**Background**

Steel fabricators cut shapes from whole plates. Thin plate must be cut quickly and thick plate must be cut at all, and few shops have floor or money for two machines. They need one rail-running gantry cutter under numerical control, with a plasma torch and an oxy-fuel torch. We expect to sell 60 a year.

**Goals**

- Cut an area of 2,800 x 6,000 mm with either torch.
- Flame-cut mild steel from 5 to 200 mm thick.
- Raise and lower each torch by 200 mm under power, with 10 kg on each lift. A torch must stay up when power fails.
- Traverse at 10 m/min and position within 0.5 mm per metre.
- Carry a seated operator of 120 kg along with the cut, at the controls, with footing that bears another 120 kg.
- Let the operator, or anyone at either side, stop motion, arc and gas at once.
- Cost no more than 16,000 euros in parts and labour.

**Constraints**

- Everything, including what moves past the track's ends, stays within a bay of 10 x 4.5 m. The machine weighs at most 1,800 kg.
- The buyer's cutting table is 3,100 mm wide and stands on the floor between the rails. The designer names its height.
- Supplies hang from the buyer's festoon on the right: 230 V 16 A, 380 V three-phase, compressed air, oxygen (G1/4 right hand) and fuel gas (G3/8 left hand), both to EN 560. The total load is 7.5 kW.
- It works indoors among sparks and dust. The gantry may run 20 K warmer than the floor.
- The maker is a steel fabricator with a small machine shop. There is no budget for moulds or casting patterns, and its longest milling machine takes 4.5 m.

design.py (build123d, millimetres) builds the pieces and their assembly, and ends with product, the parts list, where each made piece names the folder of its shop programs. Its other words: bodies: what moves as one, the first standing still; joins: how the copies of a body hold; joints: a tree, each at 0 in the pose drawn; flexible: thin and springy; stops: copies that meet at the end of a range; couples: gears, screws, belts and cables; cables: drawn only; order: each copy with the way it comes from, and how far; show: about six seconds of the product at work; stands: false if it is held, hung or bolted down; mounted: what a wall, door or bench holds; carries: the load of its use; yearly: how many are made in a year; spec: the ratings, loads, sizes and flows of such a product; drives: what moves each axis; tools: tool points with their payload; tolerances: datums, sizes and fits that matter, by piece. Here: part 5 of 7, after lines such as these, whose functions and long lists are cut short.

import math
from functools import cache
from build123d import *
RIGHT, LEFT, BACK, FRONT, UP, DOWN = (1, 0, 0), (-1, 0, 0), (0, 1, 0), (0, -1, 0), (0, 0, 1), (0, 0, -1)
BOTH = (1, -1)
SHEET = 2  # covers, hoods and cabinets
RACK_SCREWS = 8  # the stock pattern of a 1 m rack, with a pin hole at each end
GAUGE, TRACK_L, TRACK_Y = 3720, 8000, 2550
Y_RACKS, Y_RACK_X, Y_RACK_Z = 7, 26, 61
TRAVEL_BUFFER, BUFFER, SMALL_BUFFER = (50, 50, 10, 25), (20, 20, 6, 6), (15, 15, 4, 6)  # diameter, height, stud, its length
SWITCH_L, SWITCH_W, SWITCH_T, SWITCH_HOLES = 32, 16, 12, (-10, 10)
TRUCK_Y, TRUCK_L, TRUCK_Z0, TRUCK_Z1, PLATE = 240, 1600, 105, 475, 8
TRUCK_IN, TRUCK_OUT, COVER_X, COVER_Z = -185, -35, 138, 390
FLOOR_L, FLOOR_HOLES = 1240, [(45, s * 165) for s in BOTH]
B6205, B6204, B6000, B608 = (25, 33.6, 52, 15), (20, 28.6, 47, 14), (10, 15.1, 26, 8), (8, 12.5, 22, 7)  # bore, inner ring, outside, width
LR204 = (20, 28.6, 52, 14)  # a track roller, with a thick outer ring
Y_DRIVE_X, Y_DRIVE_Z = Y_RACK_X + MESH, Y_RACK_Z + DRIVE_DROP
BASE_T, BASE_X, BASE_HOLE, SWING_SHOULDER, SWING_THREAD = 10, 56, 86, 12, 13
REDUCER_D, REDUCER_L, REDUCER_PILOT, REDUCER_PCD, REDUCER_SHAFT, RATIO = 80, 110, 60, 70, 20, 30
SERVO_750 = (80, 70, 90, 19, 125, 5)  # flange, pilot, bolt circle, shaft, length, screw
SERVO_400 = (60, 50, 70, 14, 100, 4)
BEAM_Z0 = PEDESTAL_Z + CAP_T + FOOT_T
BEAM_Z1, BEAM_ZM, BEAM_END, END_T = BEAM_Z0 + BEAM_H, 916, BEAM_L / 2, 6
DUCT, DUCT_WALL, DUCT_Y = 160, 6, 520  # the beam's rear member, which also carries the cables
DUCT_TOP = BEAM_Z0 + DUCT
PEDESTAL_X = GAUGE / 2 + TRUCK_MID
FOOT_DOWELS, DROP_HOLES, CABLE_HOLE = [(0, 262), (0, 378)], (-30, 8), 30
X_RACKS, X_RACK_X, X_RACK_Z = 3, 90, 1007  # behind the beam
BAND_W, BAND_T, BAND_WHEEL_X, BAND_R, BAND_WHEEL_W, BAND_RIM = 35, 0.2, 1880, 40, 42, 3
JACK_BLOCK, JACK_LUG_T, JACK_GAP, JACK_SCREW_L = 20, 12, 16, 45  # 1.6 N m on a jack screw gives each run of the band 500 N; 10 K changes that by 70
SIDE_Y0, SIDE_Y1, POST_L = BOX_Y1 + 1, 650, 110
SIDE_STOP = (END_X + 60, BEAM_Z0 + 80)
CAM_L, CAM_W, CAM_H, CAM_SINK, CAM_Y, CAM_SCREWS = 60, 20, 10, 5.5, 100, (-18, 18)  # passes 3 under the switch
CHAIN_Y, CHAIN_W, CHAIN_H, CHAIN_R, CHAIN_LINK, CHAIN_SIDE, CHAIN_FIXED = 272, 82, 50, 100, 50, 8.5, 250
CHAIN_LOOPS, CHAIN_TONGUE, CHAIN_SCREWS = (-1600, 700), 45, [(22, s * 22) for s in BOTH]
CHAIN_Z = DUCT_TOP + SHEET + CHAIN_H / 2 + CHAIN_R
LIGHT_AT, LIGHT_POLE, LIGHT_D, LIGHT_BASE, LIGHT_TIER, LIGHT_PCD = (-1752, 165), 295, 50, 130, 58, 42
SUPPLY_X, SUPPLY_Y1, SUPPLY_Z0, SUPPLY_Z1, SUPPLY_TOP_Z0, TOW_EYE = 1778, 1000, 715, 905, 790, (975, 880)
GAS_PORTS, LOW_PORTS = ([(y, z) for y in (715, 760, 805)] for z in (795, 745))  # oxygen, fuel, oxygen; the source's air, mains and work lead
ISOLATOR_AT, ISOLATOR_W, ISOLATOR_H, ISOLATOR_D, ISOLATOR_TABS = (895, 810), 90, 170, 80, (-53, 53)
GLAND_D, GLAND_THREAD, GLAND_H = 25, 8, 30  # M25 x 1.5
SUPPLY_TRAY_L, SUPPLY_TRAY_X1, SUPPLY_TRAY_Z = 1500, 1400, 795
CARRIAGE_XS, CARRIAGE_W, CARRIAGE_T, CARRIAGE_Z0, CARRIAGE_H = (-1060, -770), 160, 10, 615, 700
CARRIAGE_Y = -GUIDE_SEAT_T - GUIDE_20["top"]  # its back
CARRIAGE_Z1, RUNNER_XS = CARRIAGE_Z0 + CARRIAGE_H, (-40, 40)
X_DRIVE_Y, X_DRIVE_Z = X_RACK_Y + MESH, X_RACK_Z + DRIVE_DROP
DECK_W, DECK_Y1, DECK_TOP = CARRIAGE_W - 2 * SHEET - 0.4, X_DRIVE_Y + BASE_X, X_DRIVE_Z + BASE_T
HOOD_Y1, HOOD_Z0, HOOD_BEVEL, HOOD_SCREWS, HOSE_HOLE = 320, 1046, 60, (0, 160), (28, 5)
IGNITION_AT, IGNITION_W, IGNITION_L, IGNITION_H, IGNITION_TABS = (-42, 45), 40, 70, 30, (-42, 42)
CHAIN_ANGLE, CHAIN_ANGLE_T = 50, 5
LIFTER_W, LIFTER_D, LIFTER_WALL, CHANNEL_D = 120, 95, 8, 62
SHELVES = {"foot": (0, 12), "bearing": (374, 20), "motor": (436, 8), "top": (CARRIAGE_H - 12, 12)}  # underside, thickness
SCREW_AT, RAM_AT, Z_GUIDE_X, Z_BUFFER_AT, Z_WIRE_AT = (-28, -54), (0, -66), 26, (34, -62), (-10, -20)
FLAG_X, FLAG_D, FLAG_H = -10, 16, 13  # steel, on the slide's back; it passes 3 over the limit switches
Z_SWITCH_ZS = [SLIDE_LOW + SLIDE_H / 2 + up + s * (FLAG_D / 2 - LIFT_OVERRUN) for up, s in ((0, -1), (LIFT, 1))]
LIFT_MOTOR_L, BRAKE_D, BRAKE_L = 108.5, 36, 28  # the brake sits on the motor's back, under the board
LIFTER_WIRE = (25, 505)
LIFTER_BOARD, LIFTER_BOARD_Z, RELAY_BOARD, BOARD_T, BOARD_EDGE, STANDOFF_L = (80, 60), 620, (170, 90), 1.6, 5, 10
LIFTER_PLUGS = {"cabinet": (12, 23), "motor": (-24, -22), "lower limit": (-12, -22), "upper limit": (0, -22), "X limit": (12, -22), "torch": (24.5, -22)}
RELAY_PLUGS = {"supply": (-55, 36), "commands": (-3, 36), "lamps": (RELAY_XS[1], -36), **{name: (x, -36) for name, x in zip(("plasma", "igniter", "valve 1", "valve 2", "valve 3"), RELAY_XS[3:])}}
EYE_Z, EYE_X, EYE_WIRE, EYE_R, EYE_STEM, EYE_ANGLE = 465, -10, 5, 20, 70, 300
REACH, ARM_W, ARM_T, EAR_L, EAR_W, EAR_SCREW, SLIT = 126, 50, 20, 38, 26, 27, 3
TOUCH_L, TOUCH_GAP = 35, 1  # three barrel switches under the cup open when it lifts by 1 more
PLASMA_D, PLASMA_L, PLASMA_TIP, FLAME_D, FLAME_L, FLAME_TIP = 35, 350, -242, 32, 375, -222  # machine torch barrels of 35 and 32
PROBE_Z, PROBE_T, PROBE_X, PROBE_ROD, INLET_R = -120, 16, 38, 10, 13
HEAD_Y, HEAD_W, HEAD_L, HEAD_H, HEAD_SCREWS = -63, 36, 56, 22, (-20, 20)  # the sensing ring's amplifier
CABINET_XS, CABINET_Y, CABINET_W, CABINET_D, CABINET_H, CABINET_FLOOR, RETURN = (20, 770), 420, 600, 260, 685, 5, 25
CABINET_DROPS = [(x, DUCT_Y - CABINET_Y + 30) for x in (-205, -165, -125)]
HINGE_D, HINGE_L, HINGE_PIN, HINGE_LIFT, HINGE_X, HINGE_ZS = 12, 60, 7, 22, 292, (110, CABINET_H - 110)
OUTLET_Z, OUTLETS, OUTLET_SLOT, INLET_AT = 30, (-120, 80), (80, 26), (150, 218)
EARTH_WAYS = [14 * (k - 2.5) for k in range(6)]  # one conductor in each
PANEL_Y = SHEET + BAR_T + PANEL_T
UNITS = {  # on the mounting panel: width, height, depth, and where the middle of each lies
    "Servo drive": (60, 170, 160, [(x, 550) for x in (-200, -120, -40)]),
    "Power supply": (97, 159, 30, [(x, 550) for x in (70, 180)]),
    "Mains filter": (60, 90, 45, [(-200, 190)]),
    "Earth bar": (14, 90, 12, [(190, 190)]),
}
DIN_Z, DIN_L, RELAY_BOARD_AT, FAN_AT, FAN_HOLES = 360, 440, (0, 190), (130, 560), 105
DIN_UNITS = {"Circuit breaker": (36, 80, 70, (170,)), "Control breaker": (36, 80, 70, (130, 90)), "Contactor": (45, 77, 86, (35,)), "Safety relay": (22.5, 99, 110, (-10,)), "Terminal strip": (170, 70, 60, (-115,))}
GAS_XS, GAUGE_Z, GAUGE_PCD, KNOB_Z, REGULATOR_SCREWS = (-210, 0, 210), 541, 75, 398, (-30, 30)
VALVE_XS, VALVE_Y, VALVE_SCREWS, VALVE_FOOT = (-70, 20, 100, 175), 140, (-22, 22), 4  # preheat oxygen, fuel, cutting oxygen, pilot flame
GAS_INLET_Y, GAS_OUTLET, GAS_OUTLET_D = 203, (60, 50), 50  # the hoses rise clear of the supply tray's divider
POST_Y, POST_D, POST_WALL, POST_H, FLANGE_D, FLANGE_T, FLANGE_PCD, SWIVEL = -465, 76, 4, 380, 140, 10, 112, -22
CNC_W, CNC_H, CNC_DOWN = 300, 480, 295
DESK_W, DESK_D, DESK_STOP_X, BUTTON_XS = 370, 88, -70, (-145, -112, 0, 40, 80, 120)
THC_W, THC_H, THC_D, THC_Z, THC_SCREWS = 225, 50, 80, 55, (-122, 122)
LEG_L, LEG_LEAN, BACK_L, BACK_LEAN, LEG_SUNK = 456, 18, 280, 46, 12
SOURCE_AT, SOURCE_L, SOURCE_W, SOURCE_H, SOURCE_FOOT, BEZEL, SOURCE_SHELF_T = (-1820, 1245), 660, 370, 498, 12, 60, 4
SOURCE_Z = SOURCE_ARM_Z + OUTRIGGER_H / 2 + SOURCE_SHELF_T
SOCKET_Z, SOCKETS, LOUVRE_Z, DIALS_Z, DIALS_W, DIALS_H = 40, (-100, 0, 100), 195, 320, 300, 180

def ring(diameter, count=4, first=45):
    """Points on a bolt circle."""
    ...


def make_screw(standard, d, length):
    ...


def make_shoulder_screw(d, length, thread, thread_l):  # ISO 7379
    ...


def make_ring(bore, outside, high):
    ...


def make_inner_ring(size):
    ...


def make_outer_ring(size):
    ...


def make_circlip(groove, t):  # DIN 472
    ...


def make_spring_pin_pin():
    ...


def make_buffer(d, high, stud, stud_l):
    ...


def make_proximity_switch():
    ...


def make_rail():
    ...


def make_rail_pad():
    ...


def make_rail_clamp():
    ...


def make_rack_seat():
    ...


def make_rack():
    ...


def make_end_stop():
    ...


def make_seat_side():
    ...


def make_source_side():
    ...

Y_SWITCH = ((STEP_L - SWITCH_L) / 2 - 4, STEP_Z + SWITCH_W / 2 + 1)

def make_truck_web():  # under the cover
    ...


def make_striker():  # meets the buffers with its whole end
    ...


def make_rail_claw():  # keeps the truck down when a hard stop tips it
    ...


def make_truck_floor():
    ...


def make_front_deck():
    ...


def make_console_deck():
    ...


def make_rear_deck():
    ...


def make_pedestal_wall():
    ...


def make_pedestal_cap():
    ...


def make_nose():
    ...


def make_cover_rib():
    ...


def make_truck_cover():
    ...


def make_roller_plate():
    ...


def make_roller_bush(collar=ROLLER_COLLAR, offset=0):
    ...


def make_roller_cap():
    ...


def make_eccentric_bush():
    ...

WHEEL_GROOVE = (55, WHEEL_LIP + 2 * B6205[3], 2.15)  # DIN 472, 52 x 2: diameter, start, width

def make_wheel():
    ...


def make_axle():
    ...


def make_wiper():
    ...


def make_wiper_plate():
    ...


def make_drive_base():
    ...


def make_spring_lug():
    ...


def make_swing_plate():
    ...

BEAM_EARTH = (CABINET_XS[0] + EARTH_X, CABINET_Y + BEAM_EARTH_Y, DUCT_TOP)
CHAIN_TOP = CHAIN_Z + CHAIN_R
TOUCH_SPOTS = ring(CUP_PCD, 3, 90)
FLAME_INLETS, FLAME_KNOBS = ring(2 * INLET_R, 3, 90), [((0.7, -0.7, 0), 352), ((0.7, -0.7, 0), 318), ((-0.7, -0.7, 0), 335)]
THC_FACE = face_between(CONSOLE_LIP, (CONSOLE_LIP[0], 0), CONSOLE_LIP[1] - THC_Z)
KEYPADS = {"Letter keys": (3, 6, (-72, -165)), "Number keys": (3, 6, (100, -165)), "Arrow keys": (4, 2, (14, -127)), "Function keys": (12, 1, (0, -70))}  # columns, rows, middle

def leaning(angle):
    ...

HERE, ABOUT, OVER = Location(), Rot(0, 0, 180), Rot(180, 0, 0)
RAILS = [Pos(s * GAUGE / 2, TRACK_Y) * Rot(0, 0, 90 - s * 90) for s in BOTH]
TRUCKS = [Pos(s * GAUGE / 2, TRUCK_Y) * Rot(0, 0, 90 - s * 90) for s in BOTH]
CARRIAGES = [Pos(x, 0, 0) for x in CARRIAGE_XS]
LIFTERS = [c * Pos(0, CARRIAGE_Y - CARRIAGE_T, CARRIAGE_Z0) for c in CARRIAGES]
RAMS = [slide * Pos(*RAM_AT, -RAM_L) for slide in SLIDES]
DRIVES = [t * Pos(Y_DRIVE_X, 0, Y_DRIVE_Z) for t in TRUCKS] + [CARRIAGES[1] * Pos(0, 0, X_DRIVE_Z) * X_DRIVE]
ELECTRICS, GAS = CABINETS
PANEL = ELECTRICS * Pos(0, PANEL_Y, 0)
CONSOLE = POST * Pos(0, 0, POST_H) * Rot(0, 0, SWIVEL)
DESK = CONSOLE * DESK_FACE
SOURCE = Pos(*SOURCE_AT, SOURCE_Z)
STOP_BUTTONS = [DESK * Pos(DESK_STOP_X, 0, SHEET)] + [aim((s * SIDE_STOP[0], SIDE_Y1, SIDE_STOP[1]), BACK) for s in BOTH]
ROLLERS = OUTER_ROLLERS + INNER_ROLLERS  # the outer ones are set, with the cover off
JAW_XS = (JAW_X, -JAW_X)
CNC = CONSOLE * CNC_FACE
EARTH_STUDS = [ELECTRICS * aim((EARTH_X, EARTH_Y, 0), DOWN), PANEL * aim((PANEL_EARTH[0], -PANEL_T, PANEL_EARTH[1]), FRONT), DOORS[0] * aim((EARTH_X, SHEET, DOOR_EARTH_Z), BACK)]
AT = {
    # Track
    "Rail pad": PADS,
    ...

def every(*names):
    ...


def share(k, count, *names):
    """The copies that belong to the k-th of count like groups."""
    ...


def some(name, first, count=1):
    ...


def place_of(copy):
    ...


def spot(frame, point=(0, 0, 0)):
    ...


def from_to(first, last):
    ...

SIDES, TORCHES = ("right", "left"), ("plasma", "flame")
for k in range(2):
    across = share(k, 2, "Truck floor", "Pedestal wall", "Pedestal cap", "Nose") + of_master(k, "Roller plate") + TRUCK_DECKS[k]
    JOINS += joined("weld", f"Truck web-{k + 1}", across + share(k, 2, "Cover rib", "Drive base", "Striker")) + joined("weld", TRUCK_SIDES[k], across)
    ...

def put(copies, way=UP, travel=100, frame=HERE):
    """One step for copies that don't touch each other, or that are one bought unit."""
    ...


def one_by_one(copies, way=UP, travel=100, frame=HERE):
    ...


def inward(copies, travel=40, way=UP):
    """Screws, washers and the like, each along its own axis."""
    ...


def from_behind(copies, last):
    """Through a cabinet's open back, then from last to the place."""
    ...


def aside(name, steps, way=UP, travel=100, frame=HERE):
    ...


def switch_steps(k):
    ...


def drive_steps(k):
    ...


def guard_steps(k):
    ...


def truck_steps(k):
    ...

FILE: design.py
def lifter_steps(k):
    own = lambda *names: share(k, 2, *names)
    screws = lambda n: inward(share(4 * k + n, 8, "Shelf screw"), 20)
    fixed = [step for b in (2 * k, 2 * k + 1) for step in put(some("Fixed bearing inner", b) + some("Fixed bearing outer", b), UP, 420)]
    return [
        *put(own("Lifter body")), *put(own("Lift guide"), FRONT), *inward(own("Lift guide screw"), 20), *put(own("Lift guide block"), UP, 700), *switch_steps(6 + 2 * k), *switch_steps(7 + 2 * k),
        *aside(f"foot {k + 1}", put(own("Lifter foot")) + put(own("Floating bearing inner", "Floating bearing outer")) + inward(some("Lift buffer", 2 * k)), DOWN, 50), *screws(0),
        *aside(f"slide {k + 1}", put(own("Slide")) + inward(own("Switch flag"), 20) + inward(own("Flag screw"), 25) + put(own("Ram"), DOWN, 30) + inward(own("Ram screw with thread lock"), 135), UP, 800), *inward(own("Slide screw"), 55),
        *put(own("Ball screw", "Ball nut"), UP, 710), *inward(own("Ball nut screw"), 25),
        *aside(f"bearing shelf {k + 1}", put(own("Bearing shelf")) + inward(some("Lift buffer", 2 * k + 1)), UP, 420), *screws(1),
        *fixed, *put(own("Bearing nut with thread lock"), UP, 400), *put(own("Bearing retainer"), UP, 400), *inward(own("Retainer screw"), 15), *put(own("Coupling"), UP, 400),
        *aside(f"lift motor {k + 1}", put(own("Motor shelf")) + put(own("Lift motor", "Lift motor shaft"), UP, 40) + inward(own("Lift motor screw"), 20), UP, 360), *screws(2), *inward(own("Coupling screw with thread lock"), 15),
        *put(own("Lifter top"), UP, 30), *screws(3), *inward(share(k, 3, "Board post"), 20), *put(own("Lifter board"), FRONT), *inward(share(k, 3, "Board screw"), 10),
        *put(own("Corner post"), FRONT, 50), *inward(own("Corner post screw"), 20),
        *aside(f"lifter cover {k + 1}", put(own("Hose eye")) + put(own("Hose eye nut")[:1], BACK, 20) + put(own("Lifter cover"), BACK, 20) + put(own("Hose eye nut")[1:], BACK, 20), FRONT, 30), *inward(own("Lifter cover screw"), 15),
    ]


def beam_bolt_steps(k):
    """The front bolts come in under the lower guide, the middle ones from the beam's end, under the chain's trough."""
    rows, up = share(k, 2, "Beam bolt"), [0, 0, 50]
    return [{"put": rows[0::4], "path": [up, [0, -100, 0]]}, {"put": rows[1::4] + rows[2::4], "path": [up, [BOTH[k] * 350, 0, 0]]}, *put(rows[3::4], UP, 250)]


def carriage_steps(k):
    own = lambda *names: share(k, 2, *names)
    frame = put(own("Carriage plate")) + put(own("Carriage deck"), BACK) + put(own("Carriage gusset"), UP, 250) + put(own("Hood tab"), BACK, 30) + put(some("Spring lug", 2 + k), DOWN, 30) + switch_steps(4 + k)
    if k:
        frame += put(every("Ignition unit"), UP, 50) + inward(every("Ignition screw"), 15) + drive_steps(2)
    return [
        *aside(f"{TORCHES[k]} carriage frame", frame, UP, 480), *inward(own("Carriage screw"), 20),
        *put(own("Band jaw"), (LEFT if k else RIGHT), 30), *inward(own("Jaw screw", "Hand screw"), 25),
        *aside(f"{TORCHES[k]} lifter", lifter_steps(k), FRONT, 120), *inward(own("Lifter screw"), 22), *inward(own("Star knob with thread lock"), 15),
    ]


def hood_steps(k):
    own, s = lambda *names: share(k, 2, *names), BOTH[k]
    hood = put(own("Hood")) + put(own("Hood side"), (s, 0, 0)) + one_by_one(own("Hood chain side", "Chain bracket"), (-s, 0, 0)) + inward(own("Hood grommet"), 10)
    return aside(f"{TORCHES[k]} hood", hood, UP, 290) + inward(own("Hood screw"), 15)


def stop_button_steps(k):
    return put(share(k, 3, "Emergency stop", "Emergency stop head"), UP, 60, STOP_BUTTONS[k]) + inward(some("Emergency stop nut", k), 50)


def beam_end_steps(k):
    own, out = lambda *names: share(k, 2, *names), (BOTH[k], 0, 0)
    box = put(own("End box")) + put(own("End box back"), BACK, 40) + inward(own("End box lid")[:1], 20) + inward(own("End box lid")[1:], 20, DOWN)
    cover = put(own("Side cover")) + put(own("Stop button plate"), BACK, 20) + stop_button_steps(1 + k)
    return [*aside(f"{SIDES[k]} end box", box, out, 260), *inward(own("End box screw"), 15), *inward(own("Side cover post"), 15), *aside(f"{SIDES[k]} side cover", cover, out, 130), *inward(own("Side cover screw"), 15)]


def band_wheel_steps(k):
    own = lambda *names: share(k, 2, *names)
    wheel = put(own("Band wheel")) + put(own("Band bearing inner", "Band bearing outer"), UP, 40) + [{"put": own("Band circlip"), "in_place": "opened"}] + put(own("Band axle"), UP, 40)
    jack = put(own("Jack lock nut", "Jack block"), UP, 30) + [{"put": own("Jack screw"), "path": [[-BOTH[k] * (JACK_GAP + JACK_LUG_T + 1), 0, 0], [0, 0, 100]]}]
    return aside(f"{SIDES[k]} band wheel set", wheel, DOWN, 60) + inward(some("Roller cap", len(ROLLERS) + k), 30) + jack + inward(own("Band axle screw"), 95) + put(own("Band axle nut"), UP, 20)


TRACK_STEPS = [
    *put(every("Rail pad")), *inward(every("Levelling screw")), *one_by_one(every("Rail")),
    *[step for k in range(2) for step in one_by_one(share(k, 2, "Rack seat"), RIGHT, 100, RAILS[k])], *inward(every("Rack seat screw"), 20), *inward(every("Rail clamp"), 70, RIGHT), *inward(every("Clamp bolt")),
    *one_by_one(some("Rack", 0, 2 * Y_RACKS)), *put(every("Rack dowel")[:-X_RACKS], UP, 40), *inward(some("Rack screw", 0, 2 * Y_RACKS * RACK_SCREWS)),
    *inward(every("End stop"), 70, RIGHT), *inward(every("End stop screw"), 90), *inward(every("Travel buffer"), 30),
]
BEAM_STEPS = [
    *put(every("Beam")), *one_by_one(every("Rack ledge"), BACK), *put(every("Cross tie"), BACK), *put(every("Rear beam"), BACK), *put(every("Beam foot"), DOWN), *one_by_one(every("Guide seat"), FRONT), *put(every("Chain tray")),
    *[step for k, s in enumerate(BOTH) for step in one_by_one(share(k, 2, "Beam end", "Rear beam end", "Band bracket"), (s, 0, 0))], *put(every("Jack lug"), UP, 30),
    *one_by_one(every("Supply tray", "Supply plate"), BACK), *put(every("Tray divider"), UP, 60), *inward(every("Earth washer"), 10), *inward(some("Cable bush", 3, 4) + ["Earth screw-4"], 30),
]
ELECTRICS_STEPS = [
    *put(every("Electrical cabinet")), *inward(some("Clinch nut", 0, 3), 10), *put(every("Electrical floor"), DOWN, 30), *put(every("Panel bar"), UP, 620), *put(["Cabinet roof-1"], UP, 30),
    *put(share(0, 2, "Door sill", "Hinge pin half"), BACK, 30), *inward(every("Outlet grommet") + ["Gland-4", "Earth screw-1"], 20), *from_behind(["Earth nut-1"], (0, 0, 30)),
]
PANEL_STEPS = [
    *put(every("Mounting panel")), *inward(["Earth screw-2"], 20), *inward(["Earth nut-2"], 20), *put(every(*UNITS, "DIN rail"), BACK), *inward(every("Unit screw"), 15),
    *one_by_one(sorted(every(*DIN_UNITS), key=lambda copy: place_of(copy).position.X), RIGHT, 460),
    *inward(share(2, 3, "Board post"), 20), *put(every("Relay board"), BACK), *inward(share(2, 3, "Board screw"), 10),
]

GAS_STEPS = [
    *put(every("Gas cabinet")), *inward(some("Clinch nut", 3, 3), 10), *put(every("Gas floor"), DOWN, 30), *put(["Cabinet roof-2"], UP, 30), *put(share(1, 2, "Door sill", "Hinge pin half"), BACK, 30),
    *[step for k in range(3) for step in put(share(k, 3, "Gauge", "Gauge dial", "Gauge pointer"), FRONT, 60) + put(share(k, 3, "Regulator", "Regulator knob"), BACK, 280)],
    *inward(every("Gauge screw", "Regulator screw", "Hose grommet"), 15), *inward(every("Gauge nut"), CABINET_D), *from_behind(every("Solenoid valve"), (0, 0, 30)), *from_behind(every("Valve screw"), (0, 0, 80)), *inward(some("Gland", 4, 3), 20),
]
DOOR_STEPS = [
    [
        *put(every("Electrical door")), *put(share(0, 2, "Hinge socket half"), RIGHT, 20), *put(["Door gasket-1"], FRONT, 20), *inward(["Earth screw-3"], 20), *inward(["Earth nut-3"], 20),
        *put(["Filter-2", "Filter mat-2"], BACK, 20), *inward(every("Filter screw"), 25), *inward(some("Fan nut", 4, 4), 15),
    ],
    [*put(every("Gas door")), *put(share(1, 2, "Hinge socket half"), RIGHT, 20), *put(["Door gasket-2"], FRONT, 20)],
]
SUPPLY_STEPS = [
    *inward(every("Oxygen inlet", "Fuel inlet", "Air inlet"), 45), *inward(every("Inlet nut"), 35), *inward(some("Gland", 0, 3), 15),
    *put(every("Isolator", "Isolator handle", "Mains inlet"), RIGHT, 30), *inward(every("Isolator screw"), 15),
]
CONSOLE_STEPS = [
    *put(every("Console front")), *inward(some("Clinch nut", 6, 10), 10), *put(every("Console floor"), DOWN, 30), *put(["Console side-1"], RIGHT, 30, CONSOLE), *put(["Console side-2"], LEFT, 30, CONSOLE), *put(every("Door strip"), BACK, 30, CONSOLE),
    *put(every("CNC controller", "Screen gasket", "CNC screen", *KEYPADS), UP, 80, CNC), *inward(every("CNC screw"), 15), *inward(every("Height controller"), 100),
    *aside("switch panel", put(every("Switch panel")) + inward(every("Push button")) + inward(every("Push button nut")) + stop_button_steps(0), UP, 60, DESK), *inward(every("Console screw"), 15),
]
SEAT_STEPS = [
    *put(every("Outrigger")), *put(["Outrigger flange-1", *every("Bearer")], RIGHT, 50), *put(every("Tread")),
    *aside("seat", put(every("Seat frame")) + put(every("Back plate"), BACK, 500) + put(every("Seat pan"), BACK, 400) + put(every("Seat brace"), FRONT, 400), tuple(leaning(LEG_LEAN)), 60),
    *put(every("Seat cushion"), BACK, 400), *put(every("Back pad"), BACK), *inward(every("Cushion screw"), 15), *inward(share(0, 2, "Outrigger plug") + every("Bearer plug", "Tube plug"), 15),
]
CARRIER_STEPS = [*put(every("Source arm")), *put(["Outrigger flange-2"], LEFT, 50), *put(every("Source shelf")), *inward(share(1, 2, "Outrigger plug"), 15)]
TORCH_STEPS = [
    *aside("plasma head", [
        *put(every("Plasma arm")), *put(every("Breakaway cup")), *put(every("Breakaway washer")), *put(every("Breakaway spring")), *inward(every("Breakaway screw with thread lock"), 70), *put(every("Touch switch"), DOWN, 30), *inward(every("Touch switch nut"), 25),
        *put(every("Plasma torch", "Plasma nozzle"), DOWN, 120), *inward(every("Torch set screw"), 20)], DOWN, 40),
    *aside("flame head", [
        *put(every("Flame arm")), *put(every("Sensing head"), DOWN, 20), *inward(every("Sensing head screw"), 35), *put(every("Flame torch", "Flame nozzle"), UP, 260), *inward(some("Arm clamp screw", 2), 30), *inward(every("Oxygen flashback arrester", "Fuel flashback arrester"), 20),
        *put(every("Probe bracket"), DOWN, 130), *inward(some("Arm clamp screw", 3), 30), *put(every("Igniter"), DOWN, 130), *put(every("Sensing ring"), DOWN, 130), *inward(every("Probe set screw"), 15)], DOWN, 40),
    *inward(some("Arm clamp screw", 0, 2), 30),
]
ORDER = [
    *TRACK_STEPS,
    *[step for k, side in enumerate(SIDES) for step in aside(f"{side} truck", truck_steps(k), UP, 120)],
    *[{"put": [claw], "path": [[0, 200, 0], [-s * 250, 0, 0]]} for claw, s in zip(every("Rail claw"), BOTH)],  # in beneath the truck, then along the rail
    *inward(every("Claw screw"), 75),
    *aside("beam", BEAM_STEPS), *beam_bolt_steps(0), *beam_bolt_steps(1),
    *put(every("Cross guide"), FRONT), *inward(every("Cross guide screw"), 20), *put(every("Cross guide block", "Grease nipple"), LEFT, 1250),
    *one_by_one(some("Rack", 2 * Y_RACKS, X_RACKS)), *put(every("Rack dowel")[-X_RACKS:], UP, 40), *inward(some("Rack screw", 2 * Y_RACKS * RACK_SCREWS, X_RACKS * RACK_SCREWS)),
    *put(every("Buffer block"), FRONT), *inward(every("Buffer block screw"), 65), *inward(every("Buffer"), 20), *put(every("Limit cam")), *inward(every("Limit cam screw"), 25),
    *band_wheel_steps(0), *band_wheel_steps(1), {"put": every("Steel band"), "in_place": "threaded"},
    *carriage_steps(1), *carriage_steps(0), *TORCH_STEPS, *[step for k in range(len(DRIVES)) for step in guard_steps(k)], *hood_steps(0), *hood_steps(1),
    *put(every("Drag chain bend", "Drag chain end")), *inward(every("Chain screw"), 15), *inward(every("Chain nut"), 15),
    *SUPPLY_STEPS, *beam_end_steps(0), *beam_end_steps(1),
    *put(every(*from_to("Stack light pole", "Stack light cap"))), *inward(every("Stack light screw"), 15),
    *aside("electrical cabinet", ELECTRICS_STEPS), *aside("gas cabinet", GAS_STEPS), *from_behind(every("Cabinet bolt with thread lock", "Sealing bush") + some("Cable bush", 0, 3), (0, 0, 95)),
    *aside("mounting panel", PANEL_STEPS, BACK, 260), *inward(every("Panel screw"), 20),
    *from_behind(every("Fan"), (-30, 0, 0)), *put(["Filter-1", "Filter mat-1"], RIGHT, 20), *inward(every("Fan screw"), 50), *from_behind(some("Fan nut", 0, 4), (-35, 0, 0)),
    *[step for k, steps in enumerate(DOOR_STEPS) for step in ({"group": f"door {k + 1}", "steps": steps}, *from_behind([f"@door {k + 1}"], (0, 0, HINGE_LIFT + 2)))],
    *aside("post", put(every("Post")) + put(["Post flange-1"], DOWN) + put(["Post flange-2"])), *aside("console", CONSOLE_STEPS), *inward(every("Post screw"), 20),
    *aside("back of the console", put(every("Console door")) + put(every("Console gasket"), FRONT, 20, CONSOLE), BACK, 30, CONSOLE),
    *inward(every("Door screw"), 15),
    *aside("riding platform", SEAT_STEPS, LEFT, 60), *aside("source carrier", CARRIER_STEPS, RIGHT, 60), *inward(every("Outrigger bolt"), 25),
    *[step for k, truck in enumerate(TRUCKS) for step in put(some("Truck cover", k), RIGHT, 200, truck)], *inward(every("Truck cover screw"), 15),
    *put(every(*from_to("Plasma source", "Source panel"))), *inward(every("Source screw with thread lock"), 20),
]

# Supply rails; all of them, the gases and the air come in at the Supply plate and run along the Supply trays
#   230 V 16 A   Mains inlet, Isolator, Circuit breaker (C16), Mains filter, Contactor: three Servo drives, 4 A each, 12 A peak
#   24 V 6.5 A   Isolator, Control breaker-1 (C6), Power supply-1: CNC, Safety relay, Relay board, Fan, travel switches, Red lamp; 5 A in all
#   24 V 6.5 A   Contactor, Control breaker-2 (C6), Power supply-2: Height controller and both Lifter boards with their brakes; 6.2 A at most
#   380 V        the Plasma source, which has its own switch; its mains cable and work lead pass through two Glands to the buyer's festoon
#   Earth        the mains' earth ends on the Earth bar, which has one conductor each to floor, panel, door, Rear beam and Terminal strip;
#                each stud sits on masked metal, locked by a serrated nut or washer
# Loads and inputs
#   Y servos and their encoders   Servo drive-1 and -2; 4 x 1.5 and 6 x 0.34 shielded, through rear beam, pedestal and web
#   X servo and its encoder       Servo drive-3; the same, through the right drag chain
#   Lift motors                   each on its Lifter board (limit 2.6 A), told by the Height controller through a 9-core cable in its chain
#   Z and X limit switches        Lifter boards; so are the Touch switches, which pass on in that cable and stop the CNC
#   Sensing ring                  200 of coaxial lead to the Sensing head, whose 0 to 10 V pass the Lifter board to the Height controller
#   Igniter                       the Relay board's ignition output opens Solenoid valve-4 and feeds the Ignition unit, through the Lifter board
#   Travel switches               to the CNC and to the overtravel inputs of Servo drive-1 and -2, 10 before the buffers
#   Arc voltage                   to the Height controller, by the Terminal strip (52 of its 64 ways are taken)
#   Emergency stops               in series to both channels of the Safety relay. It opens both safe-torque-off inputs of each Servo drive and
#                                 drops the Contactor and the Relay board's 24 V: all five motors stop, the valves shut, the arc goes out.
#                                 Its signal contact lights the Red lamp and tells the CNC, which clears its outputs.
#   Reset                         Push button-2, in series with the Contactor's mirror contact; releasing a stop starts nothing
#   Valves, green and amber lamp, plasma start   Relay board; Fan: Power supply-1
# Only the lifts have brakes, 0.2 N m on the motor's own shaft. The coil's cores run in the motor's cable; the Lifter board feeds them while it
# drives the motor and for a second after, so a brake closes at rest, at a stop and when the power fails.
def lay(d, finish, *legs):
    """A cable along straight runs with round bends. A leg is a body, a frame and points in it; a fourth number is that bend's radius."""
    stops = [(body, Vector(spot(frame, p[:3])), p[3] if len(p) > 3 else 3.3 * d) for body, frame, *points in legs for p in points]
    runs = [b[1] - a[1] for a, b in zip(stops, stops[1:])]
    through = [(*stops[0][:2], runs[0])]
    for k, ((body, corner, r), a, b) in enumerate(zip(stops[1:], runs, runs[1:])):
        short = min(r * math.tan(math.radians(a.get_angle(b)) / 2), a.length / (2 if k else 1), b.length / (2 if k < len(runs) - 2 else 1))
        through += [(body, corner - a.normalized() * short, a), (body, corner + b.normalized() * short, b)]
    through.append((*stops[-1][:2], runs[-1]))
    apart = through[:1] + [new for old, new in zip(through, through[1:]) if (new[1] - old[1]).length > 0.5]
    return {"d": d, "finish": finish, "through": [[body, [round(v, 1) for v in p], [round(v, 3) for v in way.normalized()]] for body, p, way in apart]}


def fixed(*points, frame=HERE):
    return ("gantry", frame, *points)


def in_gas(*points):
    return fixed(*points, frame=GAS)


def on_panel(*points):
    return fixed(*points, frame=PANEL)


def terminal(name, number=0, side=-1, dx=0):
    """The two points by which a wire leaves a unit on the mounting panel, at its foot or head."""
    if name in DIN_UNITS:
        _, h, d, xs = DIN_UNITS[name]
        x, y, z = xs[number] + dx, d - 18, DIN_Z + side * 3 * h / 8
        return (x, y, z), (x, y + 55, z)
    _, h, d, places = UNITS[name]
    x, z = places[number]
    return (x + dx, d - 15, z + side * h / 2), (x + dx, d - 15, z + side * (h / 2 + 30))


def drive_socket(number, socket):
    """Sockets from the foot up: motor and mains, encoder, commands."""
    _, _, d, places = UNITS["Servo drive"]
    x, z = places[number][0] - 8, places[number][1] + (-55, -5, 40)[socket]
    return (x, d + 14, z), (x, d + 44 + 10 * socket, z)


def relay_terminal(plug):
    x, z = RELAY_BOARD_AT[0] - RELAY_PLUGS[plug][0], RELAY_BOARD_AT[1] + RELAY_PLUGS[plug][1]
    return (x, STANDOFF_L + BOARD_T + 12, z), (x, 80, z)


def across(start, end, d=6, finish="grey PVC", y=130):
    """A wire between two units, which runs in front of the others."""
    (a, b), (e, c) = start, end
    front = max(b[1], c[1], y)
    lift = lambda tip, p: [(p[0], front, p[2])] if tip[1] != p[1] else [p, (p[0], front, p[2])]
    return lay(d, finish, on_panel(a, *lift(a, b), *lift(e, c)[::-1], e))


def to_floor(start, x, y, z):
    """From a unit down the electrical cabinet, to a point of the cabinet."""
    a, b = start
    first = [b] if a[1] != b[1] else [b, (b[0], 100, b[2])]
    return on_panel(a, *first, (first[-1][0], first[-1][1], min(first[-1][2] - 50, 260) if first[-1][2] > 200 else first[-1][2] - 35), (x, y - PANEL_Y, 70), (x, y - PANEL_Y, z))


def into_duct(start, drop, lane):
    """From a unit into the rear beam; lanes keep the cables in its holes apart."""
    (x, y), (a, b) = CABINET_DROPS[drop], lane
    return to_floor(start, x + a, y + b, DUCT_LOW - DUCT_TOP)


def down_pedestal(k, hole, lane, z):
    x, y = BOTH[k] * (PEDESTAL_X + DROP_HOLES[hole]) + lane[0], DUCT_Y + lane[1]
    return fixed((x, y, DUCT_LOW), (x, y, z))


def out_of_duct(k, dy=0):
    """Through the end of the rear beam, to the room under the side cover."""
    return fixed((BOTH[k] * (BEAM_END - 150), DUCT_Y + dy, DUCT_LOW), (BOTH[k] * SIDE_STOP[0], DUCT_Y + dy, DUCT_LOW))


def chain_legs(k, dy):
    """In at the fixed end of a drag chain, round its bend and along the upper run to the carriage."""
    s, y, low = BOTH[k], CHAIN_Y + dy, CHAIN_Z - CHAIN_R
    bend = [(CHAIN_LOOPS[k] - s * CHAIN_R, y, z, CHAIN_R) for z in (low, CHAIN_TOP)]
    return fixed((-s * CHAIN_FIXED, y, low)), (f"{TORCHES[k]} chain", HERE, *bend), on_carriage(k, (-s * (CARRIAGE_W / 2 + CHAIN_ANGLE), y, CHAIN_TOP))


def chain_runs(k, dy):
    """The lower and the upper straight run of a drag chain, from its brackets to the links in the bend."""
    start, _, end = chain_legs(k, dy)
    low, top = [(f"{TORCHES[k]} chain", HERE, (CHAIN_LOOPS[k] + BOTH[k] * 1.5 * CHAIN_LINK, CHAIN_Y + dy, CHAIN_Z + s * CHAIN_R)) for s in (-1, 1)]
    return (start, low), (top, end)


def into_chain(k, start, dx, dy):
    x = OUTLETS[k] + dx
    return to_floor(start, x, 60, OUTLET_Z), fixed((CABINET_XS[0] + x, CHAIN_Y + dy, CHAIN_Z - CHAIN_R)), *chain_legs(k, dy)


def on_carriage(k, *points):
    return (f"{TORCHES[k]} carriage", CARRIAGES[k], *points)


def in_lifter(k, *points):
    return (f"{TORCHES[k]} carriage", LIFTERS[k], *points)


def over_lifter(k, dx=0, dy=0):
    """Out of the hood, over the lifter in an arch, and down through the hose eye."""
    x, y, eye = HOSE_HOLE[0] + dx, HOSE_HOLE[1] - dy, (EYE_X + EYE_R + dx, CARRIAGE_Y - CARRIAGE_T + 8 - LIFTER_D - EYE_STEM + dy)
    arch = on_carriage(k, (x, y, ARCH_Z - dy, 95), (eye[0], eye[1] - 30, ARCH_Z - dy, 95), (*eye, 1250, 600), (*eye, 1050, 600))
    return on_carriage(k, (x, y, CARRIAGE_Z1 - 10)), arch


def on_ram(k, *points):
    return (f"{TORCHES[k]} ram", RAMS[k] * Pos(0, -REACH), *points)


def board_terminal(plug, out=16):
    x, z, y = LIFTER_PLUGS[plug][0], LIFTER_BOARD_Z + LIFTER_PLUGS[plug][1], -LIFTER_WALL - STANDOFF_L - BOARD_T - 7
    return (x, y, z), (x, y - out, z)


def out_of_lifter(k, plug, dx, dz):
    """From the lifter's board back through the carriage plate."""
    (tip, knee), (x, z) = board_terminal(plug, 28), LIFTER_WIRE
    return in_lifter(k, tip, knee, (x + dx, knee[1], z + dz), (x + dx, CARRIAGE_T + 5, z + dz))


def earth_way(number):
    _, _, d, ((x, z),) = UNITS["Earth bar"]
    return on_panel((x, d, z + EARTH_WAYS[number]), (x, d + 40 + 8 * number, z + EARTH_WAYS[number]))


def from_supply(d, port, lane, x, inside=-38):
    """From a port of the supply plate into the tray, and along it to x."""
    y, z = DUCT_Y + DUCT / 2 + lane, SUPPLY_TRAY_Z + SHEET + d / 2 + 1
    return fixed((SUPPLY_X + inside, *port), (SUPPLY_X - 110, *port), (SUPPLY_TRAY_X1 + 50, y, z), (x + 100, y, z), (x, y, z))


def on_stud(k, *depths):
    return fixed(*[(0, 0, -z) for z in depths], frame=EARTH_STUDS[k])


def reverse(leg):
    return (*leg[:2], *leg[:1:-1])


DUCT_LOW, ARCH_Z, PAIR, TRIO = BEAM_Z0 + DUCT / 2, 1510, ((-5, 0), (5, 0)), ring(15, 3, 90)
GAS_LANES, MAINS_LANE, SOURCE_LANES = (7.5, 18, 28.5), 42, (53, 66, 80)  # across the supply tray
POWER, SIGNAL, EARTH, HOSES = "orange PVC", "grey PVC", "green PVC", ("blue rubber", "red rubber", "blue rubber")
CABLES = [
    # The steel band between the two carriages' jaws
    lay(BAND_T, "brushed stainless steel", *[on_carriage(k, (JAW_XS[k], CARRIAGE_Y + BAND_T / 2, BEAM_ZM)) for k in (1, 0)]),
        *[lay(CHAIN_H - 6, "black plastic", *run) for k in range(2) for s in BOTH for run in chain_runs(k, s * 13)],
    # In the electrical cabinet
    lay(11, POWER, from_supply(11, ISOLATOR_AT, MAINS_LANE, CABINET_XS[0] + INLET_AT[0], 0), fixed((*INLET_AT, -60), (*INLET_AT, DIN_Z - 30), frame=ELECTRICS), on_panel(terminal("Circuit breaker")[0])),
    across(terminal("Circuit breaker", dx=-12), terminal("Control breaker"), 9, POWER),
    across(terminal("Contactor", side=1, dx=17), terminal("Control breaker", 1), 9, POWER, 160),
    across(terminal("Circuit breaker", 0, 1), terminal("Mains filter", side=1), 9, POWER, 150),
    across(terminal("Mains filter"), terminal("Contactor"), 9, POWER, 140),
    *[across(terminal("Contactor", side=1, dx=12 * k - 12), drive_socket(k, 0), 7, POWER) for k in range(3)],
    *[across(terminal("Control breaker", k, 1), terminal("Power supply", k, dx=25), 6, POWER) for k in range(2)],
    *[across(terminal("Power supply", k, dx=-25 + 12 * k), terminal("Terminal strip", side=1, dx=59 - 12 * k)) for k in range(2)],
    *[across(drive_socket(k, 2), terminal("Terminal strip", side=1, dx=12 * k - 59)) for k in range(3)],
    across(terminal("Terminal strip", dx=59), terminal("Safety relay", dx=-5.5), y=150),
    across(terminal("Safety relay", side=1, dx=5.5), terminal("Contactor", side=1, dx=-17), 4),
    *[across(terminal("Safety relay", side=1, dx=5.5), drive_socket(k, 2), 4) for k in range(3)],  # safe torque off
    across(terminal("Contactor", dx=-17), terminal("Safety relay", dx=5.5), 4, y=165),  # mirror contact
    across(terminal("Safety relay", side=1, dx=-5.5), terminal("Terminal strip", side=1, dx=75), 4, y=160),  # signal contact
    across(terminal("Terminal strip", dx=-75), relay_terminal("lamps"), 3, y=100),  # the red lamp's core joins the stack light's cable
    across(terminal("Safety relay", side=1, dx=-5.5), relay_terminal("supply"), y=175),
    across(terminal("Terminal strip", dx=23), relay_terminal("commands"), 7, y=110),
    across(terminal("Terminal strip", dx=35), relay_terminal("igniter"), 4, y=120),
    lay(4, SIGNAL, on_panel(*terminal("Power supply", dx=-10), (60, 73, 440), (250, 73, 440), (250, 73, 505), (CABINET_W / 2 - SHEET - 25, 73, 505))),
    # Protective earth, from the mains cable to the bar, and from there to floor, panel, door, beam and terminals
    lay(4, EARTH, earth_way(0), fixed((*INLET_AT, UNITS["Earth bar"][3][0][1] + EARTH_WAYS[0]), (*INLET_AT, CABINET_FLOOR + 3), frame=ELECTRICS)),
    *[lay(4, EARTH, earth_way(k + 1), on_stud(k, 70, 16)) for k in range(3)],
    lay(4, EARTH, earth_way(4), fixed((0, 0, 70), (0, 0, 4), frame=Pos(*BEAM_EARTH))),
    lay(4, EARTH, earth_way(5), on_panel(*terminal("Terminal strip", dx=47)[::-1])),
]
for k, s in enumerate(BOTH):  # to each truck
    for socket, d, finish, z in ((0, 9, POWER, SERVO_750[4] - 37), (1, 6, SIGNAL, SERVO_750[4] - 11)):
        lane, reach = PAIR[socket], SERVO_750[0] / 2 + (10, 6)[socket]
        z += Y_DRIVE_Z + REDUCER_L
        window = fixed((s * (PEDESTAL_X - 30), TRUCK_Y, z), (s * (GAUGE / 2 + Y_DRIVE_X - reach), TRUCK_Y, z))
        CABLES.append(lay(d, finish, into_duct(drive_socket(k, socket), 2 - 2 * k, lane), down_pedestal(k, 0, lane, z), window))
    for t in BOTH:
        x, y, end = s * (PEDESTAL_X + FLOOR_HOLES[0][0]), TRUCK_Y + t * FLOOR_HOLES[0][1], TRUCK_Y + t * (Y_SWITCH[0] + SWITCH_L / 2)
        switch = fixed((x, y, 160), (x, y, Y_SWITCH[1]), (s * (GAUGE / 2 + TRUCK_OUT - PLATE - SWITCH_T / 2), end, Y_SWITCH[1]))
        CABLES.append(lay(4, SIGNAL, into_duct(terminal("Terminal strip", dx=-59 + 12 * k), 2 - 2 * k, (3 * t, 8)), down_pedestal(k, 1, (3 * t, 8), 160), switch))
    stop = fixed((s * SIDE_STOP[0], SIDE_Y1 - 47, SIDE_STOP[1]))
    CABLES.append(lay(5, SIGNAL, into_duct(terminal("Safety relay", dx=5.5), 2 - 2 * k, (0, -8)), out_of_duct(k, 10), stop))
for n, (d, start, frame, x, deep) in enumerate(((9, terminal("Terminal strip", dx=-24), CNC, 0, 60), (7, terminal("Terminal strip", dx=-12), CONSOLE * THC_FACE, 0, THC_D), (5, terminal("Safety relay", dx=5.5), DESK, DESK_STOP_X, 45), (5, terminal("Power supply", 1, dx=-25), CONSOLE * THC_FACE, 60, THC_D))):  # to the console
    lane = ((-6, -2), (3, -2), (0, -9), (9.5, -1))[n]
    post = fixed((PEDESTAL_X + lane[0], POST_Y + lane[1], 400), (PEDESTAL_X + lane[0], POST_Y + lane[1], spot(frame, (x, 0, -deep - 40))[2]))
    CABLES.append(lay(d, SIGNAL, into_duct(start, 1, lane), down_pedestal(0, 1, lane, 400), post, fixed((x, 0, -deep), frame=frame)))
CABLES += [lay(3, SIGNAL, fixed((x, 0, SHEET - 30), (x, 0, -55), frame=DESK), fixed((x / 2, -CNC_H / 2 - 15, -45), (x / 2, 17 - CNC_H / 2, -45), frame=CNC)) for x in BUTTON_XS if x != BUTTON_XS[1]]
CABLES.append(lay(3, SIGNAL, fixed((BUTTON_XS[1], 0, SHEET - 30), (BUTTON_XS[1], 0, -70), (DESK_STOP_X, 0, -70), (DESK_STOP_X, 0, -45), frame=DESK)))  # the reset goes on in the stop's cable
CABLES.append(lay(6, SIGNAL, into_duct(relay_terminal("lamps"), 1, (-5, 7)), out_of_duct(1, -10), fixed((-SIDE_STOP[0], LIGHT_AT[1], DUCT_LOW), (*LIGHT_AT, DUCT_LOW), (*LIGHT_AT, BEAM_Z1 + LIGHT_POLE))))
for k, x in enumerate(GAS_XS):  # the gas cabinet: preheat oxygen, fuel and cutting oxygen
    valve, port, (a, b), drop = VALVE_XS[k], CABINET_FLOOR + 17, TRIO[k], CABINET_DROPS[k]
    dy = 12 * k - 27
    CABLES += [
        lay(10, HOSES[k], from_supply(10, GAS_PORTS[k], GAS_LANES[k], CABINET_XS[1] + x), in_gas((x, GAS_INLET_Y, -60), (x, GAS_INLET_Y, 250), (x, SHEET + 44, 250), (x, SHEET + 44, KNOB_Z - 36))),
        lay(6, HOSES[k], in_gas((x, SHEET + 62, KNOB_Z), (x, 110, KNOB_Z), (x, 110, GAUGE_Z), (x, 42, GAUGE_Z))),
        lay(10, HOSES[k], in_gas((x, SHEET + 44, KNOB_Z + 36), (x, SHEET + 44, KNOB_Z + 75), (valve, 210, KNOB_Z + 75), (valve, 210, port), (valve, VALVE_Y + 30, port))),
        lay(5, SIGNAL, into_duct(relay_terminal(f"valve {k + 1}"), 1, (3 * k, 7)), in_gas((*drop, DUCT_LOW - DUCT_TOP), (*drop, 110 + 10 * k), (valve, VALVE_Y, 110 + 10 * k), (valve, VALVE_Y, CABINET_FLOOR + 72))),
    ]
    y, z, run, inlet = GAS_OUTLET[0] + a, GAS_OUTLET[1] + b, 345 + 13 * k, FLAME_INLETS[k]
    outlet = in_gas((valve, VALVE_Y - 30, port), (valve, y, port), (-200, y, z), (-370, y, z))
    turn = fixed((CABINET_XS[1] - 370, run, DUCT_TOP + z), (110, run, DUCT_TOP + z), (110, CHAIN_Y + dy, CHAIN_Z - CHAIN_R))
    hood = on_carriage(1, (52 + 8 * k, CHAIN_Y + dy, CHAIN_TOP), (52 + 8 * k, 120, CHAIN_TOP), (HOSE_HOLE[0] + a, HOSE_HOLE[1] - b, CHAIN_TOP))
    CABLES.append(lay(11, HOSES[k], outlet, turn, *chain_legs(1, dy), hood, *over_lifter(1, a, b), on_ram(1, (a, b, 420, 300), (*inlet, 300, 300), (*inlet, FLAME_TIP + FLAME_L + 70))))
PILOT_X, PILOT_PORT, PILOT_LANE, COIL_TOP = VALVE_XS[3], CABINET_FLOOR + 17, 6, CABINET_FLOOR + 72
CABLES += [  # the pilot flame's gas is taken off behind the fuel regulator; its valve's cores go on from the cable of the valve beside it
    lay(5, HOSES[1], in_gas((GAS_XS[1], SHEET + 44, KNOB_Z + 36), (GAS_XS[1], SHEET + 44, KNOB_Z + 60), (PILOT_X, 200, KNOB_Z + 60), (PILOT_X, 200, PILOT_PORT), (PILOT_X, VALVE_Y + 30, PILOT_PORT))),
    lay(4, SIGNAL, in_gas(*[(x, VALVE_Y, COIL_TOP + up) for x, up in ((VALVE_XS[2], 0), (VALVE_XS[2], 30), (PILOT_X, 30), (PILOT_X, 0))])),
    lay(5, HOSES[1], in_gas((PILOT_X, VALVE_Y - 30, PILOT_PORT), (PILOT_X, GAS_OUTLET[0], PILOT_PORT), (-200, GAS_OUTLET[0], GAS_OUTLET[1] - 13), (-370, GAS_OUTLET[0], GAS_OUTLET[1] - 13)),
        fixed((CABINET_XS[1] - 370, 384, DUCT_TOP + 37), (110, 384, DUCT_TOP + 37), (110, CHAIN_Y + PILOT_LANE, CHAIN_Z - CHAIN_R)), *chain_legs(1, PILOT_LANE),
        on_carriage(1, (50, CHAIN_Y + PILOT_LANE, CHAIN_TOP), (50, 120, CHAIN_TOP), (HOSE_HOLE[0], HOSE_HOLE[1] + 13, CHAIN_TOP)), *over_lifter(1, 0, -13),
        on_ram(1, (0, -13, 340), (PROBE_X, -12, 200), (PROBE_X, 0, -40), (PROBE_X, 0, PROBE_Z + 40))),
]
CABLES.append(lay(28, "black plastic", (*over_lifter(1)[1][:2], (*HOSE_HOLE, ARCH_Z - 100), *over_lifter(1)[1][2:]), on_ram(1, (0, 0, 420, 300), (0, 0, 340))))  # spiral wrap round the three hoses
for socket, d, finish, z in ((0, 8, POWER, SERVO_400[4] - 37), (1, 6, SIGNAL, SERVO_400[4] - 11)):  # the X servo
    dy, y, z = 13 + 8 * socket, X_DRIVE_Y - SERVO_400[0] / 2 - (10, 6)[socket], X_DRIVE_Z + REDUCER_L + z
    hood = on_carriage(1, (60, CHAIN_Y + dy, CHAIN_TOP), (60, 150, CHAIN_TOP), (60, 150, z), (0, 150, z), (0, y, z))
    CABLES.append(lay(d, finish, *into_chain(1, drive_socket(2, socket), 12 * socket, dy), hood))
for k, s in enumerate(BOTH):  # to each lifter, and inside it
    hood = on_carriage(k, (-s * 62, CHAIN_Y + 29, CHAIN_TOP), (-s * 62, 170, CHAIN_TOP), (LIFTER_WIRE[0], 110, CARRIAGE_Z0 + LIFTER_WIRE[1]))
    (x, y), top, under = Z_WIRE_AT, sum(SHELVES["motor"]) + LIFT_MOTOR_L + BRAKE_L, SHELVES["bearing"][0]
    CABLES += [
        lay(7, SIGNAL, *into_chain(k, terminal("Terminal strip", dx=12 * k), 25, 29), hood, reverse(out_of_lifter(k, "cabinet", 0, 3))),
        lay(5, POWER, in_lifter(k, *board_terminal("motor", 27), (*SCREW_AT, top))),
        lay(4, SIGNAL, out_of_lifter(k, "X limit", 5, -4), on_carriage(k, (40, 40, DECK_TOP + 33), (40, CAM_Y, DECK_TOP + 33), (40, CAM_Y, X_DRIVE_Z - SWITCH_T / 2), (SWITCH_L / 2, CAM_Y, X_DRIVE_Z - SWITCH_T / 2))),
        lay(3, SIGNAL, in_lifter(k, *board_terminal("upper limit"), (x + 3, y + 3, 520), (x + 3, y + 3, Z_SWITCH_ZS[1] + SWITCH_L / 2))),
        lay(3, SIGNAL, in_lifter(k, *board_terminal("lower limit"), (x - 3, y, 520), (x - 3, y, under - 8), (x - 20, y + 8, under - 18), (x - 20, y + 8, 100), (FLAG_X, y + 6, Z_SWITCH_ZS[0] + SWITCH_L / 2))),
    ]
TOUCH_ENDS = [((*p, ARM_T - TOUCH_GAP - TOUCH_L), (*p, -40)) for p in TOUCH_SPOTS]
CABLES += [lay(3, "black PVC", on_ram(0, *a, *b[::-1])) for a, b in zip(TOUCH_ENDS, TOUCH_ENDS[1:])]  # the touch switches in series
HEAD_SOCKETS = [[(x - HEAD_W / 2, REACH + HEAD_Y + y, -HEAD_H / 2) for x in (-10, -30)] for y in (-10, 10)]
for k, (a, b), end in ((0, (-12, 0), [(-12, 30, 200), (-40, 78, 90), (-40, 78, -40), *TOUCH_ENDS[0][::-1]]),
                       (1, (-10, 10), [(-10, 10, 340), (-PROBE_X, 12, 200), (*HEAD_SOCKETS[1][1][:2], 60), *HEAD_SOCKETS[1][::-1]])):  # touch switches, sensing head
    CABLES.append(lay(4, "black PVC", out_of_lifter(k, "torch", -3, -5), on_carriage(k, (HOSE_HOLE[0] + a, HOSE_HOLE[1] - b, CARRIAGE_Z0 + LIFTER_WIRE[1] - 5)), *over_lifter(k, a, b), on_ram(k, *end)))
IGNITION_TOP = DECK_TOP + IGNITION_H
CABLES += [
    lay(3, "black PVC", on_ram(1, *HEAD_SOCKETS[0], (HEAD_SOCKETS[0][1][0], 20, -50), (-PROBE_X, 0, -65), (-PROBE_X, 0, PROBE_Z + 27))),  # coaxial, to the sensing ring
    lay(4, "black PVC", out_of_lifter(1, "torch", -5, 1), on_carriage(1, (20, IGNITION_AT[1] + 15, IGNITION_TOP + 40), (IGNITION_AT[0], IGNITION_AT[1] + 15, IGNITION_TOP + 40), (IGNITION_AT[0], IGNITION_AT[1] + 15, IGNITION_TOP))),
    lay(5, "black silicone", on_carriage(1, (IGNITION_AT[0], IGNITION_AT[1] - 15, IGNITION_TOP + 15), (IGNITION_AT[0], IGNITION_AT[1] - 15, 1240), (HOSE_HOLE[0] + 10, HOSE_HOLE[1] - 10, 1260)),  # screened high-voltage lead
        *over_lifter(1, 10, 10), on_ram(1, (10, 10, 340), (PROBE_X, 12, 200), (PROBE_X, 45, -60), (PROBE_X, 45, PROBE_Z - 29), (PROBE_X, 22, PROBE_Z - 29))),
]
for d, finish, port, lane, socket in ((10, "black rubber", LOW_PORTS[0], SOURCE_LANES[0], SOCKETS[1]), (15, "black PVC", LOW_PORTS[1], SOURCE_LANES[1], SOCKETS[2])):  # the source's air and mains
    x, y = SOURCE_AT[0] + SOURCE_L + 150 + socket / 2, DUCT_Y + DUCT / 2 + lane
    over_the_edge = fixed((x, y, SUPPLY_TRAY_Z + 110), (x, y + 110, SUPPLY_TRAY_Z + 110), (x, SOURCE_AT[1] + socket, SOURCE_Z + SOCKET_Z, 80))
    CABLES.append(lay(d, finish, from_supply(d, port, lane, x + 80, GLAND_H if socket else -38), over_the_edge, fixed((SOURCE_L + 14, socket, SOCKET_Z), frame=SOURCE)))
CABLES.append(lay(  # the work lead, out of the tray's left end to the source's front
    11, "black rubber", from_supply(11, LOW_PORTS[2], SOURCE_LANES[2], -1660, GLAND_H), fixed((-PEDESTAL_X, 800, TRUCK_Z1 + 40), (-PEDESTAL_X - 40, 930, TRUCK_Z1 + 35)),
    fixed((-60, SOCKETS[0] - 40, 170), (-60, SOCKETS[2], 130), (-60, SOCKETS[2], SOCKET_Z), (-3, SOCKETS[2], SOCKET_Z), frame=SOURCE)))
for k, end in enumerate((relay_terminal("plasma"), terminal("Terminal strip", dx=-47))):  # the source's start contact, and its divided arc voltage
    dy, y, z, outlet = SOCKETS[0] + 12 * k - 6, 402 + 9 * k, DUCT_TOP + 15, OUTLETS[0] - 25 + 12 * k
    x = SOURCE_AT[0] + SOURCE_L + 90
    source = fixed((SOURCE_L + 14, dy, SOCKET_Z), frame=SOURCE), fixed((x, SOURCE_AT[1] + dy, SOURCE_Z + SOCKET_Z), (x + 9 * k, 700, z, 100), (x + 9 * k, y, z))
    CABLES.append(lay(7, SIGNAL, *source, fixed((CABINET_XS[0] + outlet, y - 30, DUCT_TOP + OUTLET_Z)), reverse(to_floor(end, outlet, 60, OUTLET_Z))))
CABLES.append(lay(  # the plasma torch's lead, with current, pilot arc and air: from the front socket over the truck's deck and up to the left chain
    18, "dark grey rubber", fixed((-3, SOCKETS[0], SOCKET_Z), (-80, SOCKETS[0], SOCKET_Z), (-80, SOCKETS[0], 145), frame=SOURCE),
    fixed((-PEDESTAL_X - 40, 900, TRUCK_Z1 + 12), (-1600, 720, TRUCK_Z1 + 12), (-1560, 725, DUCT_TOP + 15), (-1560, 345, DUCT_TOP + 15), (-120, 345, DUCT_TOP + 15), (-120, CHAIN_Y - 25, CHAIN_Z - CHAIN_R)),
    *chain_legs(0, -25), on_carriage(0, (HOSE_HOLE[0], CHAIN_Y - 25, CHAIN_TOP), (*HOSE_HOLE, CHAIN_TOP)), *over_lifter(0), on_ram(0, (0, 0, 300, 400), (0, 0, PLASMA_TIP + PLASMA_L))))


def copies_of(name, shape):
    return [place * shape for place in AT[name]]


if __name__ == "__main__":
    assembly = Compound(children=[
        *copies_of("Rail pad", make_rail_pad()),  # Rail pad
        *copies_of("Levelling screw", make_screw("ISO4026", 10, 30)),  # Levelling screw
        *copies_of("Rail", make_rail()),  # Rail
        *copies_of("Rail clamp", make_rail_clamp()),  # Rail clamp
        *copies_of("Clamp bolt", make_screw("ISO4017", 10, 35)),  # Clamp bolt
        *copies_of("Rack seat", make_rack_seat()),  # Rack seat
        *copies_of("Rack seat screw", make_screw("ISO4762", 6, 16)),  # Rack seat screw
        *copies_of("Rack", make_rack()),  # Rack
        *copies_of("Rack screw", make_screw("ISO7380", 6, 30)),  # Rack screw
        *copies_of("Rack dowel", make_spring_pin_pin()),  # Rack dowel

        *copies_of("End stop", make_end_stop()),  # End stop
        *copies_of("End stop screw", make_screw("ISO4762", 10, 80)),  # End stop screw
        *copies_of("Travel buffer", make_buffer(*TRAVEL_BUFFER)),  # Travel buffer
        *copies_of("Seat side", make_seat_side()),  # Seat side
        *copies_of("Source side", make_source_side()),  # Source side
        *copies_of("Truck web", make_truck_web()),  # Truck web
        *copies_of("Truck floor", make_truck_floor()),  # Truck floor
        *copies_of("Striker", make_striker()),  # Striker
        *copies_of("Rail claw", make_rail_claw()),  # Rail claw
        *copies_of("Claw screw", make_screw("ISO4762", 10, 65)),  # Claw screw
        *copies_of("Console deck", make_console_deck()),  # Console deck
        *copies_of("Rear deck", make_rear_deck()),  # Rear deck
        *copies_of("Front deck", make_front_deck()),  # Front deck
        *copies_of("Pedestal wall", make_pedestal_wall()),  # Pedestal wall
        *copies_of("Pedestal cap", make_pedestal_cap()),  # Pedestal cap
        *copies_of("Nose", make_nose()),  # Nose
        *copies_of("Cover rib", make_cover_rib()),  # Cover rib
        *copies_of("Roller plate", make_roller_plate()),  # Roller plate
        *copies_of("Drive base", make_drive_base()),  # Drive base
        *copies_of("Truck cover", make_truck_cover()),  # Truck cover
        *copies_of("Truck cover screw", make_screw("ISO7380", 4, 10)),  # Truck cover screw
        *copies_of("Axle", make_axle()),  # Axle
        *copies_of("Wheel", make_wheel()),  # Wheel
        *copies_of("Wheel bearing inner", make_inner_ring(B6205)),  # Wheel bearing inner
        *copies_of("Wheel bearing outer", make_outer_ring(B6205)),  # Wheel bearing outer
        *copies_of("Wheel circlip", make_circlip(WHEEL_GROOVE[0], 2)),  # Wheel circlip
        *copies_of("Axle washer", make_ring(10.5, 30, 2.5)),  # Axle washer
        *copies_of("Axle screw with thread lock", make_screw("ISO4762", 10, 20)),  # Axle screw with thread lock
        *copies_of("Roller bush", make_roller_bush()),  # Roller bush
        *copies_of("Eccentric bush", make_eccentric_bush()),  # Eccentric bush
        *copies_of("Guide roller inner", make_inner_ring(LR204)),  # Guide roller inner
        *copies_of("Guide roller outer", make_outer_ring(LR204)),  # Guide roller outer
        *copies_of("Roller cap", make_roller_cap()),  # Roller cap
        *copies_of("Roller screw", make_screw("ISO10642", 8, 40)),  # Roller screw
        *copies_of("Wiper", make_wiper()),  # Wiper
        *copies_of("Wiper plate", make_wiper_plate()),  # Wiper plate
        *copies_of("Wiper screw", make_screw("ISO4762", 5, 16)),  # Wiper screw
        *copies_of("Travel switch", make_proximity_switch()),  # Travel switch
        *copies_of("Limit switch", make_proximity_switch()),  # Limit switch
        *copies_of("Limit switch screw", make_screw("ISO7380", 3, 18)),  # Limit switch screw
        *copies_of("Spring lug", make_spring_lug()),  # Spring lug
        *copies_of("Swing plate", make_swing_plate()),  # Swing plate
        *copies_of("Swing screw with thread lock", make_shoulder_screw(10, SWING_SHOULDER, 8, SWING_THREAD)),  # Swing screw with thread lock
